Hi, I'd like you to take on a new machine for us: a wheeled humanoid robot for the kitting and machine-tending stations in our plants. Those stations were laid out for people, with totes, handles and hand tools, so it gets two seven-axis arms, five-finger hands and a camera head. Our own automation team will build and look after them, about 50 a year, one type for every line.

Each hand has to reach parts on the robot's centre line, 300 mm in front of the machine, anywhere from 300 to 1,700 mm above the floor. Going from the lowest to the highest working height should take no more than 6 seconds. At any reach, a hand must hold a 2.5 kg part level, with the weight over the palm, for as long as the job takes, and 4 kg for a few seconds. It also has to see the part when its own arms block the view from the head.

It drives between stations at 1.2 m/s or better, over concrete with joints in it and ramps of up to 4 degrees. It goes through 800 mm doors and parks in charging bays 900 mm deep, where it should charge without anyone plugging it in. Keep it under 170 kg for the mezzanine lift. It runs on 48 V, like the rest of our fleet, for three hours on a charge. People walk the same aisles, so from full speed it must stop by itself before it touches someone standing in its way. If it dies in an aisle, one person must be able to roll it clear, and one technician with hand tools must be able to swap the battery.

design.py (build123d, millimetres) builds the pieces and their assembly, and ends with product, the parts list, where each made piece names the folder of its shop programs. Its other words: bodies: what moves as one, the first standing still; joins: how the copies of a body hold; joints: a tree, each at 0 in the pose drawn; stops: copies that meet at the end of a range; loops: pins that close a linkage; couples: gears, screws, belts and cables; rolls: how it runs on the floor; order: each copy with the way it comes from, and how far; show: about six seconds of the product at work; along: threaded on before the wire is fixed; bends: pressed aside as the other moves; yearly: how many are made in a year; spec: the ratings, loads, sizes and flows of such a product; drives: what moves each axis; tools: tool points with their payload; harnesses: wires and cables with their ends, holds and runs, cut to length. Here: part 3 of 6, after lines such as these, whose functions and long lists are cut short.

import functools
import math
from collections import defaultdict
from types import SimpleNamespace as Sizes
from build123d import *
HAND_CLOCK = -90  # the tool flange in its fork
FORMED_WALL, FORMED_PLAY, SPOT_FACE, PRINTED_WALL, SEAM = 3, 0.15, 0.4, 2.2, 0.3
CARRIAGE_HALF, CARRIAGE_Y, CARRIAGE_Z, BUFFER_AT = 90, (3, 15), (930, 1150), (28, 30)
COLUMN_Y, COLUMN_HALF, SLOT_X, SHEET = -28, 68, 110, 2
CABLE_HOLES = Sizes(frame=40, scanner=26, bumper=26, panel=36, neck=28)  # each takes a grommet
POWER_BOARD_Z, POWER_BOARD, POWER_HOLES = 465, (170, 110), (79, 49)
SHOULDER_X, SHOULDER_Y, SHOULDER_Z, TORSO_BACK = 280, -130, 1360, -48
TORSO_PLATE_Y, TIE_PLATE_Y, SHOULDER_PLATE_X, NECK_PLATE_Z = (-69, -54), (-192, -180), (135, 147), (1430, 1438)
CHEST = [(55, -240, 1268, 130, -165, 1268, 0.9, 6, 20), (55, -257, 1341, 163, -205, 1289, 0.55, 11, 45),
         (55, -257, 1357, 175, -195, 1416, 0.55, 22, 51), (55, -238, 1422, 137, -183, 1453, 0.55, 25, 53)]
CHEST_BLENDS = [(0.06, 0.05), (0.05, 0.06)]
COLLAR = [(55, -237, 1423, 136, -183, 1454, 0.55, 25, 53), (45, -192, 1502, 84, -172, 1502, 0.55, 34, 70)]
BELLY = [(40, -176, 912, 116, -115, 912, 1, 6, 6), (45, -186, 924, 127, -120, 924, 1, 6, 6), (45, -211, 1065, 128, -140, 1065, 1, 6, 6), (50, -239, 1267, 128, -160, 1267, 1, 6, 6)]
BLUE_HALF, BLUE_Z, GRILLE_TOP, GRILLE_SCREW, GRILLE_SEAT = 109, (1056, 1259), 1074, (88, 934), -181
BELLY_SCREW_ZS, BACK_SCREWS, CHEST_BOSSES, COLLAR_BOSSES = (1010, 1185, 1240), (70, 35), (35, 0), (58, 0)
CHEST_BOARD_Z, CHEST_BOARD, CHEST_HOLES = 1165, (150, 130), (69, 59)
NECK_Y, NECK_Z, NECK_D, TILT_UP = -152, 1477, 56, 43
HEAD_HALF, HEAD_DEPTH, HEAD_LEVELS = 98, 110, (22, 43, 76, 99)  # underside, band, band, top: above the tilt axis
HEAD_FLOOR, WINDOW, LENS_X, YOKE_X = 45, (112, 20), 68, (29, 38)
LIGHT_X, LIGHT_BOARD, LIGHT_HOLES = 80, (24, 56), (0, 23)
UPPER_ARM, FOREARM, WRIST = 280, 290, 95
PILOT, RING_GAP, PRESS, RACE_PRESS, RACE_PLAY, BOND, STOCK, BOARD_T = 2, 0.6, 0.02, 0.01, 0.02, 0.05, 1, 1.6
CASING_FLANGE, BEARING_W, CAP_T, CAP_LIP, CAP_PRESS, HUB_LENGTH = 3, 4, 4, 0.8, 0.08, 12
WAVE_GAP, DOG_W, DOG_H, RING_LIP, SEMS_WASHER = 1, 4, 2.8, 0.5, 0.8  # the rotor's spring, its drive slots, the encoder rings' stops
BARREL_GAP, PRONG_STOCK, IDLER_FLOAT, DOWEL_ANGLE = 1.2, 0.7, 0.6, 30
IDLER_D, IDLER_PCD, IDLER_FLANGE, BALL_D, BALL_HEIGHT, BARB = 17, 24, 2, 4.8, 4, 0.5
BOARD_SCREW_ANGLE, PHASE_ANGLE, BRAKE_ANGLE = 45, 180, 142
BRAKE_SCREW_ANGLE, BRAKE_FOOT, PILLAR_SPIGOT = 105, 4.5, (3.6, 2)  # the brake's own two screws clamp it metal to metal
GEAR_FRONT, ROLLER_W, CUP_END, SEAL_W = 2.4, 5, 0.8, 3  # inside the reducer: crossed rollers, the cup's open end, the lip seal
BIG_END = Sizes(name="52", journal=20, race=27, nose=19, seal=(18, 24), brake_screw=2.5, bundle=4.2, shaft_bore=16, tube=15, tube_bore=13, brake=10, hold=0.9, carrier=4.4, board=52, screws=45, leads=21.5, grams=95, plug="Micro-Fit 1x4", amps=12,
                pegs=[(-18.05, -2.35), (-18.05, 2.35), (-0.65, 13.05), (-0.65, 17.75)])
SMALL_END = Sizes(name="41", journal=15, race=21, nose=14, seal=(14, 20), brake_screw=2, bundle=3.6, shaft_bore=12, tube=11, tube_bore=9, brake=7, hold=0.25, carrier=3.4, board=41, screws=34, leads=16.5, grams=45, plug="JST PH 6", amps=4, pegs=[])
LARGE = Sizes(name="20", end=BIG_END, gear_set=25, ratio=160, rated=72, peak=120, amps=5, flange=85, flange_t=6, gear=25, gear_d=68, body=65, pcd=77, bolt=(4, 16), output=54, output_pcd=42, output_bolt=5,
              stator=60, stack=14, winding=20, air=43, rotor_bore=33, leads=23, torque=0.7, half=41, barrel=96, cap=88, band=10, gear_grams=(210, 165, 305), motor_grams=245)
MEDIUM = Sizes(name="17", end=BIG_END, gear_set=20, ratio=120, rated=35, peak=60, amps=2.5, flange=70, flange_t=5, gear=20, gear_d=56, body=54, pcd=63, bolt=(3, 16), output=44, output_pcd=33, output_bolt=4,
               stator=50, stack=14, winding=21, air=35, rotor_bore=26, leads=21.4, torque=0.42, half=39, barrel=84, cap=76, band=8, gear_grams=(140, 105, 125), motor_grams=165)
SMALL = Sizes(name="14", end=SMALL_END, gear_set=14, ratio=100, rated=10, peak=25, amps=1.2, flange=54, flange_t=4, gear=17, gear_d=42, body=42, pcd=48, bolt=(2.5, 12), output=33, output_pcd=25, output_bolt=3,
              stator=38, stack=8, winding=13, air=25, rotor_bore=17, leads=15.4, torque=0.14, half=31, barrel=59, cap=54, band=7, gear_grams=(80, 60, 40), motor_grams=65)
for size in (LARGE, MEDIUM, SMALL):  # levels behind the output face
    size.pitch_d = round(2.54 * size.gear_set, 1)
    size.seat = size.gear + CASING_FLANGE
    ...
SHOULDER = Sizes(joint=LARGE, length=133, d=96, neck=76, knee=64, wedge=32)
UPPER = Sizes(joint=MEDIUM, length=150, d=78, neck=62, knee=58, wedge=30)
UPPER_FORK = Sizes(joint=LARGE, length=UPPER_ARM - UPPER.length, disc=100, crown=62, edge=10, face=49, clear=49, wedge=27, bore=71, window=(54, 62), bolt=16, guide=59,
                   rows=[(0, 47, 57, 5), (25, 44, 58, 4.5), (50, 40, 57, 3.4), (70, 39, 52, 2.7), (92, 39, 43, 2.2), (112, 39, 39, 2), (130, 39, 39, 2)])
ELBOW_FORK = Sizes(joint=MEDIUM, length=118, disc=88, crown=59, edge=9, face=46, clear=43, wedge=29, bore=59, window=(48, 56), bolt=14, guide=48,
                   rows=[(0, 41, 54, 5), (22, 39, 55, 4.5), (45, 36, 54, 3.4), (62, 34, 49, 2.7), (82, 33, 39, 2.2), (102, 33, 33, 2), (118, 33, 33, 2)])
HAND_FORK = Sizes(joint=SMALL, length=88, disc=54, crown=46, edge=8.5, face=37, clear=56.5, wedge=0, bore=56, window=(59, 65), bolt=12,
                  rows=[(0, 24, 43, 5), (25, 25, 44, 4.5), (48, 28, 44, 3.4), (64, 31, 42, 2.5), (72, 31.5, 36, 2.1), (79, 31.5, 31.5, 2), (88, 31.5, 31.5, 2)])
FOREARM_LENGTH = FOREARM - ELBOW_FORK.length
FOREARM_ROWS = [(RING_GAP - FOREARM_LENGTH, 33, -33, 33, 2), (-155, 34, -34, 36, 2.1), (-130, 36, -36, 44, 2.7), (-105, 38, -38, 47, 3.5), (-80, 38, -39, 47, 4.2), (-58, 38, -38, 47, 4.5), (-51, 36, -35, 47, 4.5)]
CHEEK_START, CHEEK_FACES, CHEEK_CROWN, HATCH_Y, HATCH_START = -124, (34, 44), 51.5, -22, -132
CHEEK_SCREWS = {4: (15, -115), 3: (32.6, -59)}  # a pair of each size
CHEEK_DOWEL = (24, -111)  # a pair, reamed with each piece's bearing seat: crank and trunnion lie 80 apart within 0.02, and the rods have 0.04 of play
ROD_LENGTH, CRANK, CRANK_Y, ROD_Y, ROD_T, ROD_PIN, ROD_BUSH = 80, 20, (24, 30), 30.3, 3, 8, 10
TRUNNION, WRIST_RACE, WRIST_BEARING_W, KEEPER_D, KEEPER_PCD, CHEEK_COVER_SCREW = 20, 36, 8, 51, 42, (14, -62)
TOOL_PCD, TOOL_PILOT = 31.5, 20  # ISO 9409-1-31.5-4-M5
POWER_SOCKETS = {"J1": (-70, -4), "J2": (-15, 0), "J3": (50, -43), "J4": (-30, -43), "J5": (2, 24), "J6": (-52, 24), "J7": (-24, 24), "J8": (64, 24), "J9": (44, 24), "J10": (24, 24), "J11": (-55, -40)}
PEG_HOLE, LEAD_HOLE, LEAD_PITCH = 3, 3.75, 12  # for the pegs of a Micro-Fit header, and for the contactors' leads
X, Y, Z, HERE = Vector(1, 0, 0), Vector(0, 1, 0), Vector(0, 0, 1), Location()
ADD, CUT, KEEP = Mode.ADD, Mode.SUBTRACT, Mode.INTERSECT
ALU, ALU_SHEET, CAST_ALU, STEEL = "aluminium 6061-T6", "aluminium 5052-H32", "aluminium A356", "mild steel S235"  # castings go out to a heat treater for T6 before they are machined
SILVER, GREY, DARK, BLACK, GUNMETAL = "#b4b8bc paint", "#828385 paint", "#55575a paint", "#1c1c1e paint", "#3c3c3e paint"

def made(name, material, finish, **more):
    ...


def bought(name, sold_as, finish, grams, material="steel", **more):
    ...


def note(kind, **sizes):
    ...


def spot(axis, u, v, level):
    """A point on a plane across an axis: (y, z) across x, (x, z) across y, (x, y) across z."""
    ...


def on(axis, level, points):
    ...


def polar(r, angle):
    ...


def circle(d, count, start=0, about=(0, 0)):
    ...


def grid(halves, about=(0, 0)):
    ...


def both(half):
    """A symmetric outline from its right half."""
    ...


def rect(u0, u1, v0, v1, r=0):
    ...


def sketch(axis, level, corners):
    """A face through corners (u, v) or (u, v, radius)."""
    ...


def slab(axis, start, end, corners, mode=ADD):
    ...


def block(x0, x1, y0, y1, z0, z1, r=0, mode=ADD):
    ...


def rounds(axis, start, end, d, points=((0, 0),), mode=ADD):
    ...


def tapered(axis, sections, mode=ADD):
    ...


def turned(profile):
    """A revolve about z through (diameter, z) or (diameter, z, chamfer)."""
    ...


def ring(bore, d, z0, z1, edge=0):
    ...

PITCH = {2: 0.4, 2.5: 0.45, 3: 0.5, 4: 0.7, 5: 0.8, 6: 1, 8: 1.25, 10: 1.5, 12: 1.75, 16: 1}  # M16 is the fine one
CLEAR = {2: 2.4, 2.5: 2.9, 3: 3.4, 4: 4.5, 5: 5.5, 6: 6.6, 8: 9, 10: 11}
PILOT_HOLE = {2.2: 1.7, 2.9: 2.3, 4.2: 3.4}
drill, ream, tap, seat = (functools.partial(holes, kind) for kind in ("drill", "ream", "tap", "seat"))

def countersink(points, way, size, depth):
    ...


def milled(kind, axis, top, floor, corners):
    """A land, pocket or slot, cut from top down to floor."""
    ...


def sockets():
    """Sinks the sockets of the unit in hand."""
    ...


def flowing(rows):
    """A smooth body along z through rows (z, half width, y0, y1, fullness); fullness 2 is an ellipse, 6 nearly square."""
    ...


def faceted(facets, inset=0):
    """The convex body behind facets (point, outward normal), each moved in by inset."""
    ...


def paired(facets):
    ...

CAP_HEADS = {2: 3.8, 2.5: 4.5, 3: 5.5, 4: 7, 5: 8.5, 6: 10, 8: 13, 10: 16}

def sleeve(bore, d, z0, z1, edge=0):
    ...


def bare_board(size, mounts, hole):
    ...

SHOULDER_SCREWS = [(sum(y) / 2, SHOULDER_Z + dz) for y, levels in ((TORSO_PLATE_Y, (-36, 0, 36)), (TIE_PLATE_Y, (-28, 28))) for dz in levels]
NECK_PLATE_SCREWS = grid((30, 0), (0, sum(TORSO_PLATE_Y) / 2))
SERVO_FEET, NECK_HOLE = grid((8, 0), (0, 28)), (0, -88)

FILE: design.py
@made("Tie plate", ALU, "aluminium")
def make_tie_plate():
    (y0, y1), wide = TIE_PLATE_Y, SHOULDER_PLATE_X[0]
    with BuildPart() as part:
        slab("y", y0, y1, rect(-wide, wide, SHOULDER_Z - 38, SHOULDER_Z + 38, 3))
        drill(on("y", y0, grid(CHEST_BOSSES, (0, SHOULDER_Z))), Y, CLEAR[3], y1 - y0)
        for s in (-1, 1):
            slab("y", y0, y1, rect(s * 80 - 28, s * 80 + 28, SHOULDER_Z - 20, SHOULDER_Z + 20, 12), CUT)
            tap(on("x", s * wide, SHOULDER_SCREWS[3:]), X * -s, 6, 15, blind=True)
    return part.part


@made("Shoulder plate", "aluminium 7075-T6", "aluminium")
def make_shoulder_plate():  # about the first arm axis
    thick = SHOULDER_PLATE_X[1] - SHOULDER_PLATE_X[0]
    with BuildPart() as part:
        slab("x", -thick, 0, rect(TIE_PLATE_Y[0] - SHOULDER_Y - 2, TORSO_PLATE_Y[1] - SHOULDER_Y, -46, 46, 8))
        seat([(0, 0, 0)], -X, LARGE.output, PILOT)
        drill([(-PILOT, 0, 0)], -X, 18, thick - PILOT)
        drill(on("x", -PILOT, circle(LARGE.output_pcd, 6, 30)), -X, CLEAR[LARGE.output_bolt], thick - PILOT)
        countersink(on("x", 0, [(y - SHOULDER_Y, z - SHOULDER_Z) for y, z in SHOULDER_SCREWS]), -X, 6, thick)
    return part.part


@made("Neck plate", ALU, "aluminium")
def make_neck_plate():
    z0, z1 = NECK_PLATE_Z
    with BuildPart() as part:
        block(-68, 68, NECK_Y - 22, TORSO_PLATE_Y[1], z0, z1, 6)
        rounds("z", z0, z1, CABLE_HOLES.neck, [NECK_HOLE], CUT)
        drill(on("z", z1, NECK_PLATE_SCREWS), -Z, CLEAR[5], z1 - z0)
        drill(on("z", z1, grid(COLLAR_BOSSES, (0, NECK_Y)) + [(x, NECK_Y + y) for x, y in SERVO_FEET]), -Z, CLEAR[3], z1 - z0)
    return part.part


def torso_ring(row, inset=0, rise=0):
    """A closed line round the torso: flat front, swept corners, flat sides, bevelled back."""
    flat, front_y, front_z, x, y, z, full, bevel_x, bevel_y = row
    x, back = x - inset, TORSO_BACK - inset
    front, side = Vector(flat, front_y + inset, front_z + rise), Vector(x, y + inset * (1 - full), z + rise)
    half = [[front, Vector(flat + (x - flat) * full, front.Y, front.Z), side], [side, Vector(x, back - bevel_y, side.Z)], [Vector(x, back - bevel_y, side.Z), Vector(x - bevel_x, back, side.Z)]]
    flip = lambda p: Vector(-p.X, p.Y, p.Z)
    runs = [[flip(front), front], *half, [half[-1][-1], flip(half[-1][-1])], *([flip(p) for p in reversed(run)] for run in reversed(half))]
    return [Edge.make_bezier(*run) if len(run) == 3 else Edge.make_line(*run) for run in runs]


def skin(rings, capped):
    """A solid of ruled faces from ring to ring; it ends in flat caps, or else runs back to the first ring."""
    pairs = zip(rings, rings[1:] if capped else rings[1:] + rings[:1])
    faces = [Face.make_surface_from_curves(p, q) for a, b in pairs for p, q in zip(a, b)]
    return Solid(Shell(faces + [Face(Wire(r)) for r in (rings[0], rings[-1]) if capped])).fix()


def blended(rows, share):
    """The rows of a faceted skin, with a small round in place of each crease; share is how much of the facets below and above it each round takes."""
    toward = lambda a, b, t: [u + (v - u) * t for u, v in zip(a, b)]
    yield rows[0]
    for before, row, after, (down, up) in zip(rows, rows[1:], rows[2:], share):
        start, end = toward(row, before, down), toward(row, after, up)
        yield from (start, toward(row, toward(start, end, 0.5), 0.5), end)
    yield rows[-1]


def chest_half(way):
    wall, opening = PRINTED_WALL * 1.3, SHOULDER.d + 3  # the wall is measured level, across sloping facets
    (x0, _, z0), (x1, _, z1) = CHEST[1][3:6], CHEST[2][3:6]
    add(skin([*(torso_ring(r) for r in blended(CHEST, CHEST_BLENDS)), *(torso_ring(r, wall, rise) for r, rise in zip(reversed(CHEST), (-1, -1, 2, 2)))], False))
    for s in (-1, 1):  # a raised rim round each shoulder
        add(cylinder("x", -200, 200, opening + 7, (SHOULDER_Y, SHOULDER_Z)) & slab("y", -200, 0, [(s * (x0 - 7), z0), (s * (x0 + 1.5), z0), (s * (x1 + 1.5), z1), (s * (x1 - 7), z1)], Mode.PRIVATE))
    rounds("x", -200, 200, opening, [(SHOULDER_Y, SHOULDER_Z)], CUT)
    split(bisect_by=Plane((0, SHOULDER_Y + way * SEAM / 2, 0), z_dir=Y * way))


@made("Chest shell", "PA12", SILVER)
def make_chest_shell():
    bosses = grid(CHEST_BOSSES, (0, SHOULDER_Z))
    with BuildPart() as part:
        chest_half(-1)
        rounds("y", CHEST[2][1] + 2.6, TIE_PLATE_Y[0], 10, bosses)
        for x, z in bosses:
            block(x - 1.2, x + 1.2, CHEST[2][1] + 1, TIE_PLATE_Y[0] - 10, CHEST[1][2], z - 2)
        rounds("y", TIE_PLATE_Y[0] - 10, TIE_PLATE_Y[0], PILOT_HOLE[2.9], bosses, CUT)
    return part.part


@made("Back shell", "PA12", SILVER)
def make_back_shell():
    bosses = grid(BACK_SCREWS, (0, SHOULDER_Z))
    with BuildPart() as part:
        chest_half(1)
        rounds("y", TORSO_PLATE_Y[1], TORSO_BACK - 1, 12, bosses)
        rounds("y", TORSO_PLATE_Y[1], TORSO_BACK + 1, CLEAR[4], bosses, CUT)
    return part.part


@made("Collar", "PA12", GREY)
def make_collar():
    (low, high), bosses, top = COLLAR, grid(COLLAR_BOSSES, (0, NECK_Y)), COLLAR[1][2]
    with BuildPart() as part:
        add(skin([torso_ring(high), torso_ring(low), torso_ring(low, 3.2), torso_ring(high, 1.6, -PRINTED_WALL)], True))
        add(Solid.make_cone(58, 62, 32, Plane((0, NECK_Y + 6, top - 33))) & Solid.make_box(80, 30, 40, Plane((-40, high[1] - 29, top - 36))))  # the throat's lip
        rounds("z", top - 30, top, NECK_D + 4, [(0, NECK_Y)], CUT)
        block(-22, 22, NECK_Y, -72, top - 5, top, 10, CUT)  # the head's cables
        rounds("z", NECK_PLATE_Z[1], top - 1, 9, bosses)
        rounds("z", NECK_PLATE_Z[1], NECK_PLATE_Z[1] + 11, PILOT_HOLE[2.9], bosses, CUT)
    return part.part


def belly_form(inset=0):
    """The belly's skin, or the room inside it, which is open at the top."""
    return skin([torso_ring(r, inset, inset if r in (BELLY[0], BELLY[-1]) else 0) for r in BELLY], True)


def blue_prism(grow):
    (z0, z1), half = BLUE_Z, BLUE_HALF + grow
    return slab("y", -300, -130, both([(50 - grow, GRILLE_TOP + 3 - grow, 3), (64 - grow, z0 - grow, 3), (half, z0 - grow, 16), (half, z1 + min(grow, 4), 4)]), Mode.PRIVATE)


def grille_slots():
    for z in (1036, 1046, 1056):
        slab("y", -230, -190, rect(-39, 39, z - 2, z + 2, 1.5), CUT)


@made("Belly shell", "PA12", SILVER)
def make_belly_shell():
    bosses = [(sum(TORSO_PLATE_Y) / 2, z) for z in BELLY_SCREW_ZS]
    with BuildPart() as part:
        add(belly_form())
        add(belly_form(PRINTED_WALL) - (blue_prism(6) - belly_form(4.5)), mode=CUT)  # leaves a ledge behind the blue panel
        add(blue_prism(0) - belly_form(PRINTED_WALL + 0.1), mode=CUT)
        add(blue_prism(-6), mode=CUT)
        block(-140, 140, TORSO_BACK - 7, 0, 900, 1300, mode=CUT)
        grille_slots()
        for s in (-1, 1):
            rounds("x", s * CARRIAGE_HALF, s * 126.5, 12, bosses)
            rounds("x", s * (CARRIAGE_HALF + 27), s * 130, 8, bosses, CUT)
        rounds("x", -130, 130, CLEAR[4], bosses, CUT)
        rounds("y", GRILLE_SEAT + 1.5, GRILLE_SEAT + 11, 9, both([GRILLE_SCREW]))
        rounds("y", GRILLE_SEAT - 5, GRILLE_SEAT + 1.5, 7.2, both([GRILLE_SCREW]), CUT)
        rounds("y", GRILLE_SEAT, GRILLE_SEAT + 11, PILOT_HOLE[2.2], both([GRILLE_SCREW]), CUT)
    return part.part


@made("Blue panel", "resin", "#4a52b4 plastic")
def make_blue_panel():
    with BuildPart() as part:
        add(belly_form())
        add(belly_form(PRINTED_WALL), mode=CUT)
        add(blue_prism(-SEAM), mode=KEEP)
    return part.part


GRILLE_FACETS = paired([((0, -217, GRILLE_TOP), (0, -1, -0.13)), ((0, -217, GRILLE_TOP), (0, -0.1, 1)), ((44, -217, GRILLE_TOP), (0.8, -1, -0.13)), ((0, -200, 942), (0, -1, -0.55)),
                        ((54, 0, GRILLE_TOP), (1, 0, 0.36)), ((0, 0, 916), (0, 0, -1)), ((0, -140, 0), (0, 1, 0))])


@made("Grille", "PA12", DARK)
def make_grille():
    with BuildPart() as part:
        add(faceted(GRILLE_FACETS))
        add(belly_form(-1.6) & slab("y", -300, -140, both([(112, 926, 4), (52, GRILLE_TOP - 1, 4)]), Mode.PRIVATE))  # the apron that lies on the belly
        add(belly_form(-0.1), mode=CUT)
        rounds("y", GRILLE_SEAT - 3, GRILLE_SEAT + 1.5, 7, both([GRILLE_SCREW]))
        rounds("y", GRILLE_SEAT - 8, GRILLE_SEAT, 4.8, both([GRILLE_SCREW]), CUT)
        rounds("y", GRILLE_SEAT, GRILLE_SEAT + 2, 2.6, both([GRILLE_SCREW]), CUT)
        grille_slots()
    return part.part


# ======== Neck and head ========
def servo_case():
    block(-12, 12, -10, 37, -17.5, 17.5, 3)
    rounds("z", -17.5, 17.5, 6.1, mode=CUT)
    sockets()


PAN_SERVO, TILT_SERVO = "bus servo 12 V, 2 N m, with 42 mm turntable horn", "bus servo 12 V, 2 N m, with horn and idler"
NECK_DISC_T = 6


@bought("Pan servo", PAN_SERVO, "black plastic", 60, "PA6")
def make_pan_servo():
    with BuildPart() as part:
        servo_case()
        tap(on("z", -17.5, SERVO_FEET), Z, 3, 6)
    return part.part


@bought("Pan horn", PAN_SERVO, "aluminium", 15, "aluminium")
def make_pan_horn():
    with BuildPart() as part:
        turned([(0, -15), (6, -15), (6, 17.6), (42, 17.6), (42, 21.5), (0, 21.5)])
        tap(on("z", 21.5, circle(34, 2, 90)), -Z, 3, 3.9)
    return part.part


@bought("Tilt servo", TILT_SERVO, "black plastic", 60, "PA6")
def make_tilt_servo():
    with BuildPart() as part:
        servo_case()
        tap(on("y", 37, grid((0, 11))), -Y, 3, 6)
    return part.part


@bought("Tilt horn", TILT_SERVO, "aluminium", 10, "aluminium")
def make_tilt_horn():
    with BuildPart() as part:
        turned([(0, -22), (18, -22), (18, -17.6), (6, -17.6), (6, 17.6), (18, 17.6), (18, 22), (0, 22)])
        for s in (-1, 1):
            tap(on("z", s * 22, circle(11, 2)), Z * -s, 3, 4.4)
    return part.part


@made("Neck disc", ALU, "aluminium")
def make_neck_disc():
    with BuildPart() as part:
        ring(0, NECK_D - 6.2, 0, NECK_DISC_T, 0.5)
        drill(on("z", NECK_DISC_T, circle(34, 2, 90)), -Z, CLEAR[3], NECK_DISC_T)
        countersink(on("z", 0, circle(22, 2)), Z, 3, NECK_DISC_T)
        for s in (-1, 1):
            tap([(s * (NECK_D - 6.2) / 2, 0, NECK_DISC_T / 2)], X * -s, 3, 6, blind=True)
    return part.part


@made("Neck cover", "PA12", GREY)
def make_neck_cover():
    r = NECK_D / 2
    with BuildPart() as part:
        revolve(sketch("y", 0, [(r - 3, 0), (r, 0), (r, TILT_UP + r, r - 1), (0, TILT_UP + r), (0, TILT_UP + r - 3), (r - 3, TILT_UP + r - 3, r - 4)]).rotate(Axis.Z, 45), Axis.Z)
        rounds("x", -r, r, 20, [(0, TILT_UP)], CUT)
        rounds("x", -r, r, CLEAR[3], [(0, NECK_DISC_T / 2)], CUT)
        slab("y", 0, r, rect(-11, 11, -5, 20, 4), CUT)  # the leads come in here
        block(0, 12, -21, r, TILT_UP + 11, TILT_UP + r, mode=CUT)  # and rise into the head here
    return part.part


YOKE_SCREWS = grid((0, 9), (sum(YOKE_X) / 2, 0))

@made("Head yoke", "PA12", GREY)
def make_head_yoke():
    with BuildPart() as part:
        slab("x", *YOKE_X, both([(13, -13, 12), (15, HEAD_FLOOR - 3)]))
        rounds("x", 22, YOKE_X[0], 18)
        rounds("x", 22, YOKE_X[1], CLEAR[3], circle(11, 2), CUT)
        rounds("x", 34, YOKE_X[1], 6.2, circle(11, 2), CUT)
        rounds("z", HEAD_FLOOR - 13, HEAD_FLOOR, PILOT_HOLE[2.9], YOKE_SCREWS, CUT)
    return part.part


def head_form(inset=0):
    """An eight-sided band, bevelled above and below."""
    plan = lambda x, y, c: both([(x - c - inset / 2, inset - y, 4), (x - inset, c * 0.8 - y + inset / 2, 4), (x - inset, y - c * 0.8 - inset / 2, 4), (x - c - inset / 2, y - inset, 4)])
    band, (z0, z1, z2, z3) = plan(HEAD_HALF, HEAD_DEPTH / 2, 30), HEAD_LEVELS
    return tapered("z", [(z0 + inset, plan(78, 42, 18)), (z1 + inset / 3, band), (z2 - inset / 3, band), (z3 - inset, plan(63, 36, 14))], Mode.PRIVATE)


HEAD_SCREWS = grid((40, 0), (0, HEAD_FLOOR + 8))
HEAD_CAMERA_AT, HEAD_CAMERA_SCREWS = (0, -39, HEAD_FLOOR), grid((18, 0), (0, -33))
WINDOW_Z = sum(HEAD_LEVELS[1:3]) / 2


@made("Head base", "PA12", GREY)
def make_head_base():
    back, lights = HEAD_DEPTH / 2 - PRINTED_WALL, both(grid(LIGHT_HOLES, (LIGHT_X, 0)))
    with BuildPart() as part:
        add(head_form())
        split(bisect_by=Plane((0, 0, HEAD_FLOOR), z_dir=-Z))
        block(-YOKE_X[1] - 1, YOKE_X[1] + 1, -39, 39, 0, HEAD_FLOOR - 3, 6, CUT)
        block(-6, 18, -20, 20, 0, HEAD_FLOOR, 5, CUT)  # cables
        for x, z in HEAD_SCREWS:
            block(x - 5, x + 5, back - 11, back, HEAD_FLOOR, z + 5)
        rounds("y", back - 11, back, PILOT_HOLE[2.9], HEAD_SCREWS, CUT)
        rounds("z", HEAD_FLOOR, HEAD_FLOOR + 3, 5.4, lights)
        rounds("z", HEAD_FLOOR - 4, HEAD_FLOOR + 3, PILOT_HOLE[2.2], lights, CUT)
        rounds("z", HEAD_FLOOR - 3, HEAD_FLOOR, CLEAR[3], both(YOKE_SCREWS) + HEAD_CAMERA_SCREWS, CUT)
    return part.part


def window_outline(grow):
    return rect(-WINDOW[0] / 2 - grow, WINDOW[0] / 2 + grow, WINDOW_Z - WINDOW[1] / 2 - grow, WINDOW_Z + WINDOW[1] / 2 + grow, WINDOW[1] / 2 + grow)


@made("Head shell", "PA12", SILVER)
def make_head_shell():
    front, top = -HEAD_DEPTH / 2, HEAD_LEVELS[3]
    with BuildPart() as part:
        add(head_form())
        add(head_form(PRINTED_WALL) - Solid.make_box(44, 60, 20, Plane((-22, -4, top - 8))), mode=CUT)
        block(-20, 20, -2, 70, top - 6, top + 1, 2, CUT)  # the notch in the crown
        split(bisect_by=Plane((0, 0, HEAD_FLOOR), z_dir=Z))
        for s in (-1, 1):
            block(s * LENS_X, s * 120, -60, 60, 0, HEAD_LEVELS[2] - 1, mode=CUT)
        slab("y", front - 1, front + 1, window_outline(0.1), CUT)
        slab("y", front, front + 4, window_outline(-2), CUT)
        rounds("y", 45, 60, CLEAR[3], HEAD_SCREWS, CUT)
    return part.part


@made("Side lens", "resin", "#22d4f4 plastic")
def make_side_lens():
    with BuildPart() as part:
        add(head_form())
        add(head_form(PRINTED_WALL), mode=CUT)
        block(LENS_X + 0.1, 120, -60, 60, HEAD_FLOOR, HEAD_LEVELS[2] - 1.1, mode=KEEP)
    return part.part


@made("Camera window", "acrylic", "clear")
def make_camera_window():
    with BuildPart() as part:
        slab("y", -HEAD_DEPTH / 2, 1 - HEAD_DEPTH / 2, window_outline(0))
    return part.part


@bought("Head camera", "stereo depth camera 124 x 29 x 26, 12 V 3 W, GMSL2 with power over its coax lead", "aluminium", 115, "aluminium")
def make_head_camera():
    with BuildPart() as part:
        slab("y", -13, 13, rect(-62, 62, 0, 29, 12))
        rounds("y", -13, -12, 10, [(x, 14.5) for x in (-47.5, -12, 12, 47.5)], CUT)
        tap([(x, y - HEAD_CAMERA_AT[1], 0) for x, y in HEAD_CAMERA_SCREWS], Z, 3, 6)
    return part.part


@made("Light board", "FR4", "green")
def make_light_board():
    return bare_board(LIGHT_BOARD, LIGHT_HOLES, 2.7)


@made("Chest board", "FR4", "green")
def make_chest_board():  # branches power and bus, and lights the blue panel
    return bare_board(CHEST_BOARD, CHEST_HOLES, 3.2)


@made("Power board", "FR4", "green")
def make_power_board():
    board = bare_board(POWER_BOARD, POWER_HOLES, 3.2)
    with BuildPart() as part:
        add(board)
        rounds("z", 0, BOARD_T, LEAD_HOLE, circle(LEAD_PITCH, 2, 0, POWER_SOCKETS["J2"]), CUT)
    return part.part


# ======== Arm joints: the output face lies on z = 0, the joint behind it ========
OUTPUT_T, THIN_BEARING = 9, "thin section ball bearing, C3 clearance,"


ROLLER_Z, CUP_Z = -GEAR_FRONT - ROLLER_W / 2, -GEAR_FRONT - ROLLER_W - 0.2


def gear_housing(j):
    """The circular spline, and the crossed rollers' outer race."""
    teeth, race = j.flange_t - j.gear, j.output + 0.1
    with BuildPart() as part:
        turned([(race, -GEAR_FRONT), (j.gear_d, -GEAR_FRONT), (j.gear_d, teeth), (j.flange - 0.02, teeth), (j.flange - 0.02, -j.gear), (j.end.race - 2, -j.gear), (j.end.race - 2, 0.5 - j.gear),
                (j.pitch_d + 0.1, 0.5 - j.gear), (j.pitch_d + 0.1, teeth), (j.pitch_d + 1.5, teeth + 1), (j.pitch_d + 1.5, CUP_Z + 0.2), (race, CUP_Z + 0.2),
                (race, ROLLER_Z - 2.2), (race + 4.4, ROLLER_Z), (race, ROLLER_Z + 2.2)])
        rounds("z", -j.gear, 0, CLEAR[j.bolt[0]], circle(j.pcd, 6), CUT)
    return part.part


def gear_output(j):
    """The output flange in its crossed rollers, with the flexspline's cup behind it."""
    e, d, rim = j.end, j.output - 0.02, CUP_END - j.gear
    with BuildPart() as part:
        turned([(e.tube + 4.2, 0), (d, 0, 0.4), (d, ROLLER_Z + 2.1), (d + 4.2, ROLLER_Z), (d, ROLLER_Z - 2.1), (d, CUP_Z), (j.pitch_d, CUP_Z), (j.pitch_d, rim), (j.pitch_d - 1.2, rim),
                (j.pitch_d - 1.2, CUP_Z - 0.6), (d, CUP_Z - 0.6), (d, -OUTPUT_T), (e.seal[1], -OUTPUT_T), (e.seal[1], SEAL_W - OUTPUT_T), (e.tube, SEAL_W - OUTPUT_T), (e.tube, -2), (e.tube + 4.2, -2)])
        tap(on("z", 0, circle(j.output_pcd, 6)), -Z, j.output_bolt, OUTPUT_T)
        ream(on("z", 0, circle(j.output_pcd, 2, -DOWEL_ANGLE)), -Z, j.output_bolt, OUTPUT_T - 2, blind=True)
    return part.part


def gear_seal(e):
    """Sits in the output flange and runs on the wave generator's collar, so that no oil gets down the hollow shaft to encoders and brake."""
    (lip, d), back = e.seal, SEAL_W - OUTPUT_T
    with BuildPart() as part:
        turned([(d, -OUTPUT_T), (d, back), (lip + 0.6, back), (lip - 0.2, back - 2.2), (lip + 1, back - 2.6), (lip + 2, back - 0.8), (d - 1.6, back - 0.8), (d - 1.6, -OUTPUT_T)])
    return part.part


def dogs(e, z):
    """Two keys in a hub's bore, for the slots in the rotor shaft's end."""
    for s in (-1, 1):
        block(s * e.shaft_bore / 2, s * (e.nose / 2 + 0.5), 0.02 - DOG_W / 2, DOG_W / 2 - 0.02, z, z + DOG_H)


def wave_generator(j):
    e, d, hub, rim, nose, collar = j.end, j.pitch_d - 1.4, 2 - j.gear, CUP_END - j.gear, -OUTPUT_T - 1, SEAL_W - OUTPUT_T - 0.3
    with BuildPart() as part:
        turned([(e.nose, hub), (d - 8, hub), (d - 8, rim), (d, rim), (d, nose), (e.nose + 3, nose), (e.nose + 3, nose + 0.7), (e.seal[0], nose + 0.7),
                (e.seal[0], collar, 0.3), (e.shaft_bore, collar), (e.shaft_bore, nose), (e.nose, nose)])
        dogs(j.end, -OUTPUT_T - 1 - DOG_H)
    return part.part


def wave_washer(e):
    r = e.race / 2
    line = [(-r, 0), (1.5 - r, 0), (-r / 2, -WAVE_GAP), (r / 2, 0), (r - 1.5, -WAVE_GAP), (r, -WAVE_GAP)]
    with BuildPart() as part:
        ring(e.race - 3, e.race - 0.2, -2, 0)
        slab("y", -r, r, [*line, *((x, z - 0.2) for x, z in reversed(line))], KEEP)
    return part.part


def board_screw(length):
    """Its washer keeps the tip 1.3 short of the motor's winding."""
    with BuildPart() as part:
        turned([(0, SEMS_WASHER - length), (2, SEMS_WASHER - length), (2, 0), (4.5, 0), (4.5, SEMS_WASHER), (CAP_HEADS[2], SEMS_WASHER), (CAP_HEADS[2], SEMS_WASHER + 2), (0, SEMS_WASHER + 2)])
        slab("z", SEMS_WASHER + 1, SEMS_WASHER + 2, circle(1.75, 6), CUT)
    return part.part


def stator(j):
    stack, winding = j.stack / 2, j.winding / 2
    with BuildPart() as part:
        turned([(d, j.motor_z + z) for d, z in ((j.air, -stack), (j.air + 2, -winding), (j.stator - 4, -winding), (j.stator - 4, -stack), (j.stator, -stack),
                                                 (j.stator, stack), (j.stator - 4, stack), (j.stator - 4, winding), (j.air + 2, winding), (j.air, stack))])
    return part.part


def brake_screws(e):
    return circle(e.screws, 2, BRAKE_SCREW_ANGLE)


def brake_body(e):
    with BuildPart() as part:
        turned([(e.race - 2, 0), (e.board, 0), (e.board, -e.brake), (e.nose + 5, -e.brake), (e.nose + 5, -2.7), (2 * e.leads - 5, -2.7), (2 * e.leads - 5, -1), (e.race - 2, -1)])
        rounds("z", -e.brake, 0, CLEAR[2], circle(e.screws, 2, BOARD_SCREW_ANGLE), CUT)
        rounds("z", -e.brake, PILLAR_SPIGOT[1] + 0.5 - e.brake, PILLAR_SPIGOT[0], circle(e.screws, 2, BOARD_SCREW_ANGLE), CUT)
        rounds("z", -e.brake, 0, CLEAR[e.brake_screw], brake_screws(e), CUT)
        rounds("z", -e.brake, -BRAKE_FOOT, CAP_HEADS[e.brake_screw] + 0.5, brake_screws(e), CUT)
        for angle, start in ((PHASE_ANGLE, 0), (BRAKE_ANGLE, -1)):  # ways for the motor's leads and its own
            add(Solid.make_box(10, 10, e.brake + start, Plane((e.leads - 2.3, -5, -e.brake))).rotate(Axis.Z, angle), mode=CUT)
    return part.part


def brake_disc(e):
    with BuildPart() as part:
        turned([(e.nose, -1.2), (2 * e.leads - 6, -1.2), (2 * e.leads - 6, -2.5), (e.nose + 3, -2.5), (e.nose + 3, 2.5 - e.brake), (e.nose, 2.5 - e.brake)])
        dogs(e, 2.5 - e.brake)
    return part.part


def motor_ring(e):
    with BuildPart() as part:
        turned([(e.nose, 2.5), (e.nose + 4, 2.5), (e.nose + 4, -0.3), (e.nose + 10, -0.3), (e.nose + 10, -1.4), (e.nose + 2.6, -1.4), (e.nose + 2.6, 0.2),
                (e.shaft_bore, 0.2), (e.shaft_bore, 0.2 + RING_LIP), (e.nose, 0.2 + RING_LIP)])
    return part.part


def output_ring(e):
    with BuildPart() as part:
        turned([(e.tube, -0.2), (e.nose + 1.8, -0.2), (e.nose + 1.8, -1.7), (e.tube_bore, -1.7), (e.tube_bore, RING_LIP - 1.7), (e.tube, RING_LIP - 1.7)])
    return part.part


for size in (LARGE, MEDIUM, SMALL):
    gear_name = f"strain wave reducer, short-cup component set {size.gear_set}, {size.ratio} to 1, {size.rated} N m mean torque, built on a sealed 5 mm crossed roller bearing, with keyed hollow wave generator and lip seal"
    motor_name = f"frameless torque motor {size.stator} x {size.stack}, 48 V, {size.torque} N m, short windings"
    size.make_gear = bought(f"Gear housing {size.name}", gear_name, "grey steel", size.gear_grams[0])(functools.partial(gear_housing, size))
    size.make_output = bought(f"Flexspline {size.name}", gear_name, "bright steel", size.gear_grams[1])(functools.partial(gear_output, size))
    size.make_wave = bought(f"Wave generator {size.name}", gear_name, "bright steel", size.gear_grams[2])(functools.partial(wave_generator, size))
    size.make_seal = bought(f"Gear seal {size.name}", gear_name, "black rubber", 1, "rubber NBR")(functools.partial(gear_seal, size.end))
    size.make_stator = bought(f"Stator {size.name}", motor_name, "copper", size.motor_grams * 0.75)(functools.partial(stator, size))
    size.make_rotor = bought(f"Rotor {size.name}", motor_name, "nickel", size.motor_grams * 0.25)(functools.partial(sleeve, size.rotor_bore, size.air - 1, size.motor_z - size.stack / 2, size.motor_z + size.stack / 2))
for size in (BIG_END, SMALL_END):
    brake_name = f"thin hollow spring-applied brake {size.board} x {size.brake}, {size.hold} N m, 48 V"
    size.make_brake = bought(f"Brake {size.name}", brake_name, "blackened steel", size.grams)(functools.partial(brake_body, size))
    size.make_disc = bought(f"Brake disc {size.name}", brake_name, "steel", 6)(functools.partial(brake_disc, size))
    size.make_motor_ring = bought(f"Motor encoder ring {size.name}", f"magnetic encoder ring, bore {size.nose}", "dark grey", 4)(functools.partial(motor_ring, size))
    size.make_output_ring = bought(f"Output encoder ring {size.name}", f"magnetic encoder ring, bore {size.tube}", "dark grey", 1)(functools.partial(output_ring, size))
    size.make_spring = bought(f"Wave washer {size.race}", f"bearing preload wave washer for a {size.race} bore, 20 N", "blackened steel", round(size.race / 160, 2), "spring steel", flexible=True)(functools.partial(wave_washer, size))
    reach = round(BOARD_T + size.carrier + size.brake + BEARING_W)
    size.make_screw = bought(f"Sems screw M2x{reach}", f"cap screw M2 x {reach} with captive washer", "blackened steel", 0.5,
                             threads=[{"male": True, "d": 2, "pitch": PITCH[2], "from": [0, 0, 0], "to": [0, 0, SEMS_WASHER - reach]}])(functools.partial(board_screw, reach))


def motor_casing(j):
    mouth, stack_end = -j.gear - BEARING_W, j.motor_z - j.stack / 2
    with BuildPart() as part:
        turned([(j.end.race + RACE_PLAY, j.back_z, 0.3), (j.body, j.back_z, 0.5), (j.body, -j.seat), (j.flange - 0.04, -j.seat, 0.5), (j.flange - 0.04, -j.gear), (j.stator + 1, -j.gear, 0.3),
                (j.stator + 1, mouth), (j.stator + BOND, mouth), (j.stator + BOND, stack_end), (j.stator - 2, stack_end), (j.stator - 2, j.floor_z), (j.end.race + RACE_PLAY, j.floor_z)])
        drill(on("z", -j.gear, circle(j.pcd, 6)), -Z, CLEAR[j.bolt[0]], CASING_FLANGE)
        drill(on("z", j.back_z, [polar(j.leads, PHASE_ANGLE)]), Z, 5, BEARING_W)
        tap(on("z", j.back_z, circle(j.end.screws, 2, BOARD_SCREW_ANGLE)), Z, 2, BEARING_W)
        tap(on("z", j.back_z, brake_screws(j.end)), Z, j.end.brake_screw, BEARING_W)
    return part.part


def bearing_plate(j):
    """The front bearing's outer ring slides in it, against a wave washer."""
    bore, hub = j.end.race + RACE_PLAY, j.end.race + 4
    with BuildPart() as part:
        turned([(bore, -BEARING_W - WAVE_GAP), (hub, -BEARING_W - WAVE_GAP, 0.3), (hub, -BEARING_W), (j.stator + 0.97, -BEARING_W, 0.3), (j.stator + 0.97, 0), (bore, 0, 0.3)])
    return part.part


def rotor_shaft(j):
    e, front, rotor = j.end, -j.gear - BEARING_W - WAVE_GAP, j.motor_z + j.stack / 2
    tail, nose, shoulder, seat_d = j.brake_z + 0.2 + RING_LIP, -OUTPUT_T - 1, e.journal + 1.5, j.rotor_bore - 0.03
    with BuildPart() as part:
        turned([(e.shaft_bore, tail), (e.nose - BOND, tail, 0.3), (e.nose - BOND, j.back_z - 1.2), (e.journal + RACE_PRESS, j.back_z - 1.2), (e.journal + RACE_PRESS, j.floor_z), (shoulder, j.floor_z),
                (shoulder, j.floor_z + 2), (seat_d, j.floor_z + 2), (seat_d, rotor), (j.rotor_bore + 2, rotor), (j.rotor_bore + 2, rotor + 1.5), (shoulder, rotor + 1.5), (shoulder, front),
                (e.journal + RACE_PRESS, front), (e.journal + RACE_PRESS, 2 - j.gear), (e.nose - BOND, 2 - j.gear), (e.nose - BOND, nose, 0.3), (e.shaft_bore, nose)])
        for end, floor in ((nose, nose - DOG_H), (tail, j.brake_z + 2.5 + DOG_H)):  # drive the wave generator and the brake disc
            milled("slot", "z", end, floor, rect(-e.nose / 2 - 4, e.nose / 2 + 4, -DOG_W / 2, DOG_W / 2))
    return part.part


def cable_tube(j):
    """Both mouths are chamfered, since the wires bend over them."""
    e, end = j.end, j.brake_z - 1.7 + RING_LIP
    with BuildPart() as part:
        turned([(e.tube_bore, end, 0.4), (e.tube - BOND, end, 0.3), (e.tube - BOND, -2), (e.tube + 4, -2), (e.tube + 4, -0.2), (e.tube_bore, -0.2, 0.8)])
    return part.part


def board_pillar(e):
    """Two carry the board. Each is located in the brake by its spigot."""
    d, length = PILLAR_SPIGOT
    with BuildPart() as part:
        turned([(2.1, -e.carrier), (5, -e.carrier, 0.2), (5, 0), (d - 0.02, 0), (d - 0.02, length, 0.3), (2.1, length)])
    return part.part


ANCHOR_DEPTH = 5


def wire_anchor(e):
    """Bonded in a roll joint's board. Its split collar grips the bus inside the tube, so that no twist reaches the plug's crimps."""
    r, low = e.tube_bore / 2 - 0.6, -ANCHOR_DEPTH - 1.5
    with BuildPart() as part:
        ring(2 * r - 0.6, e.tube_bore + 0.9, 0, BOARD_T)
        slab("y", -1.2, 1.2, [(r, BOARD_T), (r, low), (e.bundle / 2, low), (e.bundle / 2, low + 3), (r - 1.2, low + 4), (r - 1.2, BOARD_T)])
        rounds("z", low, low + 3, e.bundle + 2)
        rounds("z", low, low + 3, e.bundle - 0.3, mode=CUT)
        block(-r, 0, -0.5, 0.5, low, low + 3, mode=CUT)
    return part.part


def joint_board(e):
    with BuildPart() as part:
        ring(e.tube_bore + 1, e.board, 0, BOARD_T)
        rounds("z", 0, BOARD_T, 2.2, circle(e.screws, 2, 180 - BOARD_SCREW_ANGLE), CUT)
        if e.pegs:
            rounds("z", 0, BOARD_T, PEG_HOLE, e.pegs, CUT)
    return part.part


def barrel_cap(j):
    """Closes the barrel, and carries the bearing of the fork's second prong."""
    race, lip = SMALL_END.race, CAP_T + CAP_LIP
    with BuildPart() as part:
        turned([(race + RACE_PLAY, 0, 0.3), (j.cap + CAP_PRESS, 0), (j.cap + CAP_PRESS, CAP_T, 0.4), (race + 4, CAP_T), (race + 4, lip, 0.3), (race - 2, lip), (race - 2, BEARING_W), (race + RACE_PLAY, BEARING_W)])
        tap(on("z", 0, circle(j.cap - 16, 2)), Z, 4, CAP_T)  # for the puller
    return part.part


def idler_pin(f):
    """Slides into its bearing without force, and its shoulder stands off by more than the casting can err."""
    reach, journal = f.face - f.joint.half, SMALL_END.journal - RACE_PLAY
    with BuildPart() as part:
        turned([(8, -CAP_T), (journal, -CAP_T, 0.4), (journal, IDLER_FLOAT), (IDLER_D - 0.02, IDLER_FLOAT, 0.3), (IDLER_D - 0.02, reach),
                (IDLER_PCD + 7, reach), (IDLER_PCD + 7, reach + IDLER_FLANGE, 0.3), (8, reach + IDLER_FLANGE)])
        drill(on("z", reach + IDLER_FLANGE, circle(IDLER_PCD, 2)), -Z, CLEAR[3], IDLER_FLANGE)
    return part.part


@made("Motor casing 20", ALU, "aluminium")
def make_motor_casing_20():
    return motor_casing(LARGE)


@made("Motor casing 17", ALU, "aluminium")
def make_motor_casing_17():
    return motor_casing(MEDIUM)


@made("Motor casing 14", ALU, "aluminium")
def make_motor_casing_14():
    return motor_casing(SMALL)


@made("Bearing plate 20", ALU, "aluminium")
def make_bearing_plate_20():
    return bearing_plate(LARGE)


@made("Bearing plate 17", ALU, "aluminium")
def make_bearing_plate_17():
    return bearing_plate(MEDIUM)


@made("Bearing plate 14", ALU, "aluminium")
def make_bearing_plate_14():
    return bearing_plate(SMALL)


@made("Rotor shaft 20", "steel C45", "bright steel")
def make_rotor_shaft_20():
    return rotor_shaft(LARGE)


@made("Rotor shaft 17", "steel C45", "bright steel")
def make_rotor_shaft_17():
    return rotor_shaft(MEDIUM)


@made("Rotor shaft 14", "steel C45", "bright steel")
def make_rotor_shaft_14():
    return rotor_shaft(SMALL)


@made("Cable tube 20", ALU, "aluminium")
def make_cable_tube_20():
    return cable_tube(LARGE)


@made("Cable tube 17", ALU, "aluminium")
def make_cable_tube_17():
    return cable_tube(MEDIUM)


@made("Cable tube 14", ALU, "aluminium")
def make_cable_tube_14():
    return cable_tube(SMALL)


@made("Barrel cap 20", ALU, "aluminium")
def make_barrel_cap_20():
    return barrel_cap(LARGE)


@made("Barrel cap 17", ALU, "aluminium")
def make_barrel_cap_17():
    return barrel_cap(MEDIUM)


@made("Barrel cap 14", ALU, "aluminium")
def make_barrel_cap_14():
    return barrel_cap(SMALL)


@made("Board pillar 52", "stainless steel 303", "stainless steel")
def make_board_pillar_52():
    return board_pillar(BIG_END)


@made("Board pillar 41", "stainless steel 303", "stainless steel")
def make_board_pillar_41():
    return board_pillar(SMALL_END)


@made("Wire anchor 52", "PA12", "black plastic")
def make_wire_anchor_52():
    return wire_anchor(BIG_END)


@made("Wire anchor 41", "PA12", "black plastic")
def make_wire_anchor_41():
    return wire_anchor(SMALL_END)


@made("Joint board 52", "FR4", "green")
def make_joint_board_52():
    return joint_board(BIG_END)


@made("Joint board 41", "FR4", "green")
def make_joint_board_41():
    return joint_board(SMALL_END)


vars(LARGE).update(make_casing=make_motor_casing_20, make_plate=make_bearing_plate_20, make_shaft=make_rotor_shaft_20, make_tube=make_cable_tube_20, make_cap=make_barrel_cap_20)
vars(MEDIUM).update(make_casing=make_motor_casing_17, make_plate=make_bearing_plate_17, make_shaft=make_rotor_shaft_17, make_tube=make_cable_tube_17, make_cap=make_barrel_cap_17)
vars(SMALL).update(make_casing=make_motor_casing_14, make_plate=make_bearing_plate_14, make_shaft=make_rotor_shaft_14, make_tube=make_cable_tube_14, make_cap=make_barrel_cap_14)
vars(BIG_END).update(make_pillar=make_board_pillar_52, make_anchor=make_wire_anchor_52, make_board=make_joint_board_52)
vars(SMALL_END).update(make_pillar=make_board_pillar_41, make_anchor=make_wire_anchor_41, make_board=make_joint_board_41)


# ======== Arm links: a bend axis runs along y through the origin, the link along z ========
def wedge(angle, way, inset=0):
    """Flats that let two links fold toward each other."""
    apex = inset / math.sin(math.radians(angle))
    return [(0, way * apex), *((s * 300 * math.tan(math.radians(angle)), way * (300 + apex)) for s in (1, -1))]


def cylinder(axis, start, end, d, at=(0, 0)):
    return Solid.make_cylinder(d / 2, end - start, Plane(spot(axis, *at, start), z_dir=spot(axis, 0, 0, 1)))


def barrel_cores(j, face, rear_d, at=(0, 0)):
    """The cast rooms for a joint whose output face lies at y = face, each with the way it draws."""
    ledge = face - j.seat
    return [(cylinder("y", ledge + STOCK, 100, j.flange - 2 * STOCK, at) + cylinder("y", ledge - j.band, 100, j.body + 1, at), "+Y"), (cylinder("y", -100, ledge - j.band, rear_d, at), "-Y")]


def tube_core(j, face, knee, end):
    """The room for a roll joint. It leaves six ribs, which carry the joint and its bolts."""
    rib = Solid.extrude(sketch("z", face + j.seat - STOCK, rect(0, j.flange, -1.5 * j.bolt[0], 1.5 * j.bolt[0])), Z * 100)
    return cylinder("z", face - 60, knee, j.flange - 2 * STOCK) - [rib.rotate(Axis.Z, a) for a in range(0, 360, 60)] + cylinder("z", face - 60, end, j.body + 1)


def joint_seat(j, axis, face, way, at=(0, 0), lead=0):
    """Bores the seat of a joint, and taps its bolt circle; lead is metal in front of the output face."""
    along = spot(axis, 0, 0, way)
    seat([spot(axis, *at, face - way * lead)], along, j.flange, j.seat + lead)
    tap(on(axis, face + way * j.seat, circle(j.pcd, 6, about=at)), along, j.bolt[0], j.band + (axis == "z"), blind=axis == "z")


def barrel(j):
    r = j.barrel / 2
    revolve(sketch("x", 0, [(-j.half, 0), (-j.half, r, 1), (j.half - BARREL_GAP, r, 1), (j.half - BARREL_GAP, 0)]), Axis.Y)


def tee_cores(t):
    j = t.joint
    room = tube_core(j, -t.length - PILOT, -t.knee - 2, -10) & slab("y", -60, 60, wedge(t.wedge, -1, 4), Mode.PRIVATE)
    room -= Solid.make_box(100, 50, 100, Plane((-50, j.half - j.seat - j.band - 1, -j.barrel / 2)))
    return [*barrel_cores(j, j.half, j.cap - 2 * STOCK), (room, "-Z")]


def tee_casting(t):
    r, neck, start = t.d / 2, t.neck / 2, RING_GAP - t.length
    with BuildPart() as part:
        revolve(sketch("x", 0, [(0, start), (r, start, 0.8), (r, -t.knee, 10), (neck, 12 - t.knee, 8), (neck, -10), (0, -10)]), Axis.Z)
        slab("y", -60, 60, wedge(t.wedge, -1), KEEP)
        barrel(t.joint)
        for core, _ in tee_cores(t):
            add(core, mode=CUT)
    return part.part


def tee_link(t):
    j, casting = t.joint, tee_casting(t)
    with BuildPart() as part:
        add(casting)
        joint_seat(j, "z", -t.length - PILOT, 1, lead=-PILOT - RING_GAP)
        joint_seat(j, "y", j.half, -1, lead=-BARREL_GAP)
        seat([(0, -j.half, 0)], Y, j.cap, CAP_T)
    return part.part


@made("Shoulder", CAST_ALU, SILVER)
def make_shoulder():
    return tee_link(SHOULDER)


@made("Upper arm", CAST_ALU, SILVER)
def make_upper_arm():
    return tee_link(UPPER)


def fork_skin(f):
    discs = Solid.revolve(sketch("x", 0, [(-f.crown, 0), (-f.crown, -f.disc / 2, f.edge), (f.crown, -f.disc / 2, f.edge), (f.crown, 0)]), 360, Axis.Y)
    return discs + flowing([(z, half, -across, across, n) for z, half, across, n in f.rows])


def fork_gap(f, half, grow=0):
    """The room in which the link before it swings."""
    gap = cylinder("y", -half, half, 2 * (f.clear + grow))
    if f.wedge:
        gap += Solid.make_box(200, 2 * half, 200, Plane((-100, -half, -100))) - slab("y", -70, 70, wedge(f.wedge, 1, grow), Mode.PRIVATE)
    return gap


def fork_cores(f):
    idle, driven = -f.joint.half - 1, f.joint.half - PRONG_STOCK
    gap = fork_gap(f, (driven - idle) / 2).moved(Pos(0, (driven + idle) / 2, 0)) + Solid.make_box(2 * f.clear, driven - idle, 100 if f.wedge else 100 + CHEEK_CROWN, Plane((-f.clear, idle, -100)))
    return [(gap, "-Z"), (cylinder("z", f.clear - 5 if f.wedge else CHEEK_CROWN + 3, f.length + 60, f.bore - 2 * STOCK) - fork_gap(f, 60, 3), "+Z")]


def cover_room(f, way, seam=0):
    return Solid.make_box(140, 30, 70 + f.window[1] + 3 - seam, Plane((-70, f.face if way > 0 else -f.face - 30, -70)))


def fork_casting(f):
    with BuildPart() as part:
        add(fork_skin(f))
        add([cover_room(f, 1), cover_room(f, -1)], mode=CUT)
        for core, _ in fork_cores(f):
            add(core, mode=CUT)
        slab("x", -7, 7, [(f.face + 1, f.window[0] - 14), (f.face - 3, f.window[0] - 3), (f.face - 8, f.window[0]), (20, f.window[0]), (20, f.window[1]), (f.face + 1, f.window[1])], CUT)  # cable window
    return part.part


def hub_screws(f, d, clock=0):
    """Six radial places by the ring seam, each with its way in."""
    return [(Vector(x, y, f.length - 5), -Vector(x, y).normalized()) for x, y in circle(d, 6, clock)]


def cover_studs(f):
    return both([polar(f.disc / 2 - 8.5, 30)])


@bought("Ball stud", "ball stud 4.8, M3 x 4, with hexagon socket", "blackened steel", 0.8, threads=[{"male": True, "d": 3, "pitch": 0.5, "from": [0, 0, 0], "to": [0, 0, -4]}])
def make_ball_stud():
    with BuildPart() as part:
        turned([(0, -4), (3, -4, 0.3), (3, 0), (BALL_D, 0), (BALL_D, 1), (2.8, 1), (2.8, BALL_HEIGHT), (0, BALL_HEIGHT)])
        with Locations((0, 0, BALL_HEIGHT)):
            Sphere(BALL_D / 2)
        slab("z", BALL_HEIGHT, BALL_HEIGHT + BALL_D, circle(2.3, 6), CUT)
    return part.part


def fork_link(f):
    j, casting, d = f.joint, fork_casting(f), 2 * f.rows[-1][1]
    land, run = j.output / 2 + 1, f.disc / 2 + 12
    with BuildPart() as part:
        add(casting)
        seat([(0, 0, f.length)], -Z, f.bore, HUB_LENGTH)
        note("wall", line=[Vector(x, j.half, land) for x in (-run, run)], way=Z, stock=PRONG_STOCK)  # the face that lies on the reducer
        block(-run, run, 0, j.half, -run, land, mode=CUT)
        ream(on("y", f.face, circle(j.output_pcd, 2, DOWEL_ANGLE)), -Y, j.output_bolt, f.face - j.half)  # in one jig with the idler's bore
        drill([(0, f.face, 0)], -Y, j.end.tube + 1, f.face - j.half)
        drill(on("y", f.face, circle(j.output_pcd, 6)), -Y, CLEAR[j.output_bolt], f.face - j.half)
        ream([(0, -f.face, 0)], Y, IDLER_D, f.face - j.half - 1)
        tap(on("y", -f.face, circle(IDLER_PCD, 2) + cover_studs(f)), Y, 3, f.face - j.half - 1)
        tap(on("y", f.face, cover_studs(f)), -Y, 3, f.face - j.half)
        for at, way in hub_screws(f, d + 2):
            drill([at], way, CLEAR[3], (d - f.bore) / 2 + 1.3, sink=9.2)
    return part.part


def fork_cover(f):
    room, r = f.crown - 2 - f.face, BALL_D / 2
    jaw = [(r, room + 0.5), (r, BALL_HEIGHT - 0.6), (r - BARB, BALL_HEIGHT - 1.5), (r + 0.3, 1.2), (r + room / 7, 1.2), (r + room / 7, room + 0.5)]
    with BuildPart() as part:
        add(fork_skin(f))
        add(cover_room(f, 1, SEAM), mode=KEEP)
        revolve(sketch("x", 0, [(f.face, 0), (f.face, 5 - f.disc / 2), (f.crown - 2, 5 - f.disc / 2, f.edge - 4), (f.crown - 2, 0)]), Axis.Y, mode=CUT)
        slab("x", -7, 7, [(f.face, 0), (f.face + 5.5, 0), (f.face + 5, f.window[0] - 4), (f.face + 2.5, f.window[1]), (f.face, f.window[1])], CUT)
        for x, z in cover_studs(f):  # two jaws snap over each stud
            add([Plane((x, f.face, z), x_dir=(s * z, 0, -s * x), z_dir=Y) * slab("y", -1.8, 1.8, jaw, Mode.PRIVATE) for s in (-1, 1)])
    return part.part


def hub_threads(f, clock=0):
    for at, way in hub_screws(f, f.bore, clock):
        tap([at - Z * f.length], way, 3, 6, blind=True)


def output_hub(f, j):
    """Joins a roll joint's output to the fork before it"""
    with BuildPart() as part:
        turned([(j.end.tube + 2, -8, 1), (f.bore - 8, -8), (f.bore - 8, -HUB_LENGTH), (f.bore - 0.04, -HUB_LENGTH, 0.6), (f.bore - 0.04, 0), (j.output, 0, 0.3), (j.output, -PILOT), (j.end.tube + 2, -PILOT)])
        drill(on("z", -PILOT, circle(j.output_pcd, 6, 30)), -Z, CLEAR[j.output_bolt], 8 - PILOT)
        hub_threads(f)
    return part.part


def twist_guide(f, e):
    """Lines the hub's mouth, and reaches down the fork's hollow to where the bus is tied on the roll axis"""
    bore, r, seat_r, end = e.tube_bore - 0.6, e.tube / 2 + 3, e.bundle / 2 + 0.1, -f.guide - 3
    with BuildPart() as part:
        turned([(bore, -11, 1.2), (2 * r, -11), (2 * r, -8), (e.tube + 1.9, -8), (e.tube + 1.9, -PILOT - 0.3, 0.5), (bore, -PILOT - 0.3, 0.5)])
        slab("x", -3, 3, [(r - 3, -10), (r - 0.6, -10), (r + 1, -14), (r + 1, end + 18), (seat_r + 3, end + 6), (seat_r + 3, end), (seat_r, end), (seat_r, end + 6), (r - 3, end + 18)])
    return part.part


@made("Upper fork guide", "PA12", "black plastic")
def make_upper_fork_guide():
    return twist_guide(UPPER_FORK, BIG_END)


@made("Elbow fork guide", "PA12", "black plastic")
def make_elbow_fork_guide():
    return twist_guide(ELBOW_FORK, SMALL_END)


@made("Tool flange", ALU, "bright aluminium")
def make_tool_flange():  # ISO 9409-1-31.5-4-M5
    f, face = HAND_FORK, WRIST - HAND_FORK.length
    with BuildPart() as part:
        turned([(16, -HUB_LENGTH, 2), (f.bore - 0.04, -HUB_LENGTH, 0.6), (f.bore - 0.04, 0), (63, 0, 0.8), (63, face, 1.5), (TOOL_PILOT, face, 0.3), (TOOL_PILOT, face - 4), (16, face - 4)])
        tap(on("z", face, circle(TOOL_PCD, 4, 45)), -Z, 5, 7, blind=True)
        ream([(0, TOOL_PCD / 2, face)], -Z, 5, face + HUB_LENGTH)
        hub_threads(f, -HAND_CLOCK)
    return part.part


def forearm_cores():
    way = Solid.make_box(26, 94, 34, Plane((-13, -100, HATCH_START + 8)))  # cable way from board to board
    front, (rear, pull) = barrel_cores(SMALL, CRANK_Y[0], 52, (0, -ROD_LENGTH))
    return [front, (rear + way, pull), (tube_core(SMALL, -FOREARM_LENGTH - PILOT, -122, -110), "-Z")]


def forearm_casting():
    with BuildPart() as part:
        add(flowing(FOREARM_ROWS))
        block(-50, 50, CHEEK_FACES[0] + STOCK, 60, CHEEK_START, 0, mode=CUT)
        block(-50, 50, -60, HATCH_Y, HATCH_START, 0, mode=CUT)
        for s in (-1, 1):
            slab("y", ROD_Y - 1, 60, [(s * 6, -40), (s * 29.2, -40), (s * 29.2, -93, 8), (s * 19, -106), (s * 6, -106)], CUT)  # the rods' slots
        for core, _ in forearm_cores():
            add(core, mode=CUT)
    return part.part


HATCH_SCREWS = grid((21, 0), (0, -112))


@made("Forearm", CAST_ALU, SILVER)
def make_forearm():
    casting = forearm_casting()
    with BuildPart() as part:
        add(casting)
        note("land", at=Vector(0, CHEEK_FACES[0] + STOCK, 0), way=-Y, depth=STOCK, face=sketch("y", CHEEK_FACES[0], rect(-50, 50, CHEEK_START, -40)))
        block(-50, 50, CHEEK_FACES[0], 60, CHEEK_START, 0, mode=CUT)
        joint_seat(SMALL, "z", -FOREARM_LENGTH - PILOT, 1, lead=-PILOT - RING_GAP)
        joint_seat(SMALL, "y", CRANK_Y[0], -1, (0, -ROD_LENGTH), CHEEK_FACES[0] - CRANK_Y[0])
        for size, at in CHEEK_SCREWS.items():
            tap(on("y", CHEEK_FACES[0], both([at])), -Y, size, 9, blind=True)
        ream(on("y", CHEEK_FACES[0], both([CHEEK_DOWEL])), -Y, 4, 8, blind=True)
        tap(on("y", HATCH_Y, HATCH_SCREWS), Y, 3, 6, blind=True)
    return part.part


@made("Forearm hatch", "PA12", SILVER)
def make_forearm_hatch():
    with BuildPart() as part:
        add(flowing(FOREARM_ROWS))
        block(-50, 50, -60, HATCH_Y, HATCH_START + SEAM, 0, mode=KEEP)
        rounds("y", -34.5, HATCH_Y, 46, [(0, -ROD_LENGTH)], CUT)
        slab("y", -33.5, HATCH_Y, rect(-16, 16, HATCH_START + 8, -ROD_LENGTH, 4), CUT)
        rounds("y", -50, HATCH_Y, CLEAR[3], HATCH_SCREWS, CUT)
        rounds("y", -50, HATCH_Y - 7, 6.2, HATCH_SCREWS, CUT)
    return part.part


def cheek_outline(inset=0):
    return both([(27 - inset, CHEEK_START + SEAM, 4), (37 - inset, -90, 60), (37 - inset, -53, 30), (27 - inset, -28, 30), (27 - inset, 27 - inset, 26.9 - inset)])

@made("Wrist cheek", ALU, SILVER)
def make_wrist_cheek():
    y0, y1 = CHEEK_FACES
    with BuildPart() as part:
        slab("y", y0, y1, cheek_outline())
        seat([(0, y1, 0)], -Y, WRIST_RACE, WRIST_BEARING_W)
        seat([(0, y1 - WRIST_BEARING_W, 0)], -Y, WRIST_RACE - 5, y1 - y0 - WRIST_BEARING_W)
        tap(on("y", y1, circle(KEEPER_PCD, 4, 45) + both([CHEEK_COVER_SCREW])), -Y, 3, y1 - y0)
        drill([(0, y1, -ROD_LENGTH)], -Y, 14, y1 - y0)
        ream(on("y", y1, both([CHEEK_DOWEL])), -Y, 4.01, y1 - y0)
        for size, at in CHEEK_SCREWS.items():
            countersink(on("y", y1, both([at])), -Y, size, y1 - y0)
    return part.part


@made("Wrist keeper", "stainless steel 304", "stainless steel")
def make_wrist_keeper():  # clamps the wrist bearing's outer ring
    with BuildPart() as part:
        rounds("y", 0, SHEET, KEEPER_D)
        rounds("y", 0, SHEET, WRIST_RACE - 5, mode=CUT)
        block(-5, 5, 0, SHEET, -KEEPER_D, 0, mode=CUT)  # the cable lies in this gap
        countersink(on("y", SHEET, circle(KEEPER_PCD, 4, 45)), -Y, 3, SHEET)
    return part.part


@bought("Trunnion screw", "hollow flanged screw M16 x 1 x 6, bore 13", "zinc steel", 7, threads=[{"male": True, "d": 16, "pitch": 1, "from": [0, 0, 0], "to": [0, 0, -6]}])
def make_trunnion_screw():  # clamps the inner ring
    with BuildPart() as part:
        turned([(13, -6), (16, -6, 0.5), (16, 0), (26, 0), (26, 1.5, 0.5), (13, 1.5, 1)])
        block(-11, 11, -13, 13, -8, 2, mode=KEEP)
    return part.part


@made("Cheek cover", "PA12", SILVER)
def make_cheek_cover():
    y = CHEEK_FACES[1]
    with BuildPart() as part:
        tapered("y", [(y, cheek_outline()), (y + 3, cheek_outline(0.1)), (CHEEK_CROWN - 1, cheek_outline(9))])
        add(Solid.make_cone(23.5, 18, 3.5, Plane((0, CHEEK_CROWN - 3.5, 0), z_dir=Y)))  # the round cap over the wrist axis
        slab("y", y, y + 5.3, rect(-9, 9, -ROD_LENGTH - 9, 9, 8), CUT)
        rounds("y", y, y + SHEET + SEAM, KEEPER_D + 2 * SEAM, mode=CUT)
        rounds("y", y, CHEEK_CROWN - 1.2, 30, mode=CUT)
        countersink(on("y", CHEEK_CROWN - 1, both([CHEEK_COVER_SCREW])), -Y, 3, 8)
    return part.part


@made("Wrist crank", "aluminium 7075-T6", "aluminium")
def make_wrist_crank():
    y0, y1 = CRANK_Y
    with BuildPart() as part:
        rounds("y", y0, y1, 36)
        slab("y", y0, y1, both([(10, 13), (CRANK + 6.4, 4.5, 6.9), (CRANK + 6.4, -4.5, 6.9), (10, -13)]))
        rounds("y", y0, y1, 11, mode=CUT)
        countersink(on("y", y1, circle(SMALL.output_pcd, 6, 30)), -Y, 3, y1 - y0)
        ream(on("y", y1, both([(CRANK, 0)])), -Y, ROD_PIN, y1 - y0)
    return part.part
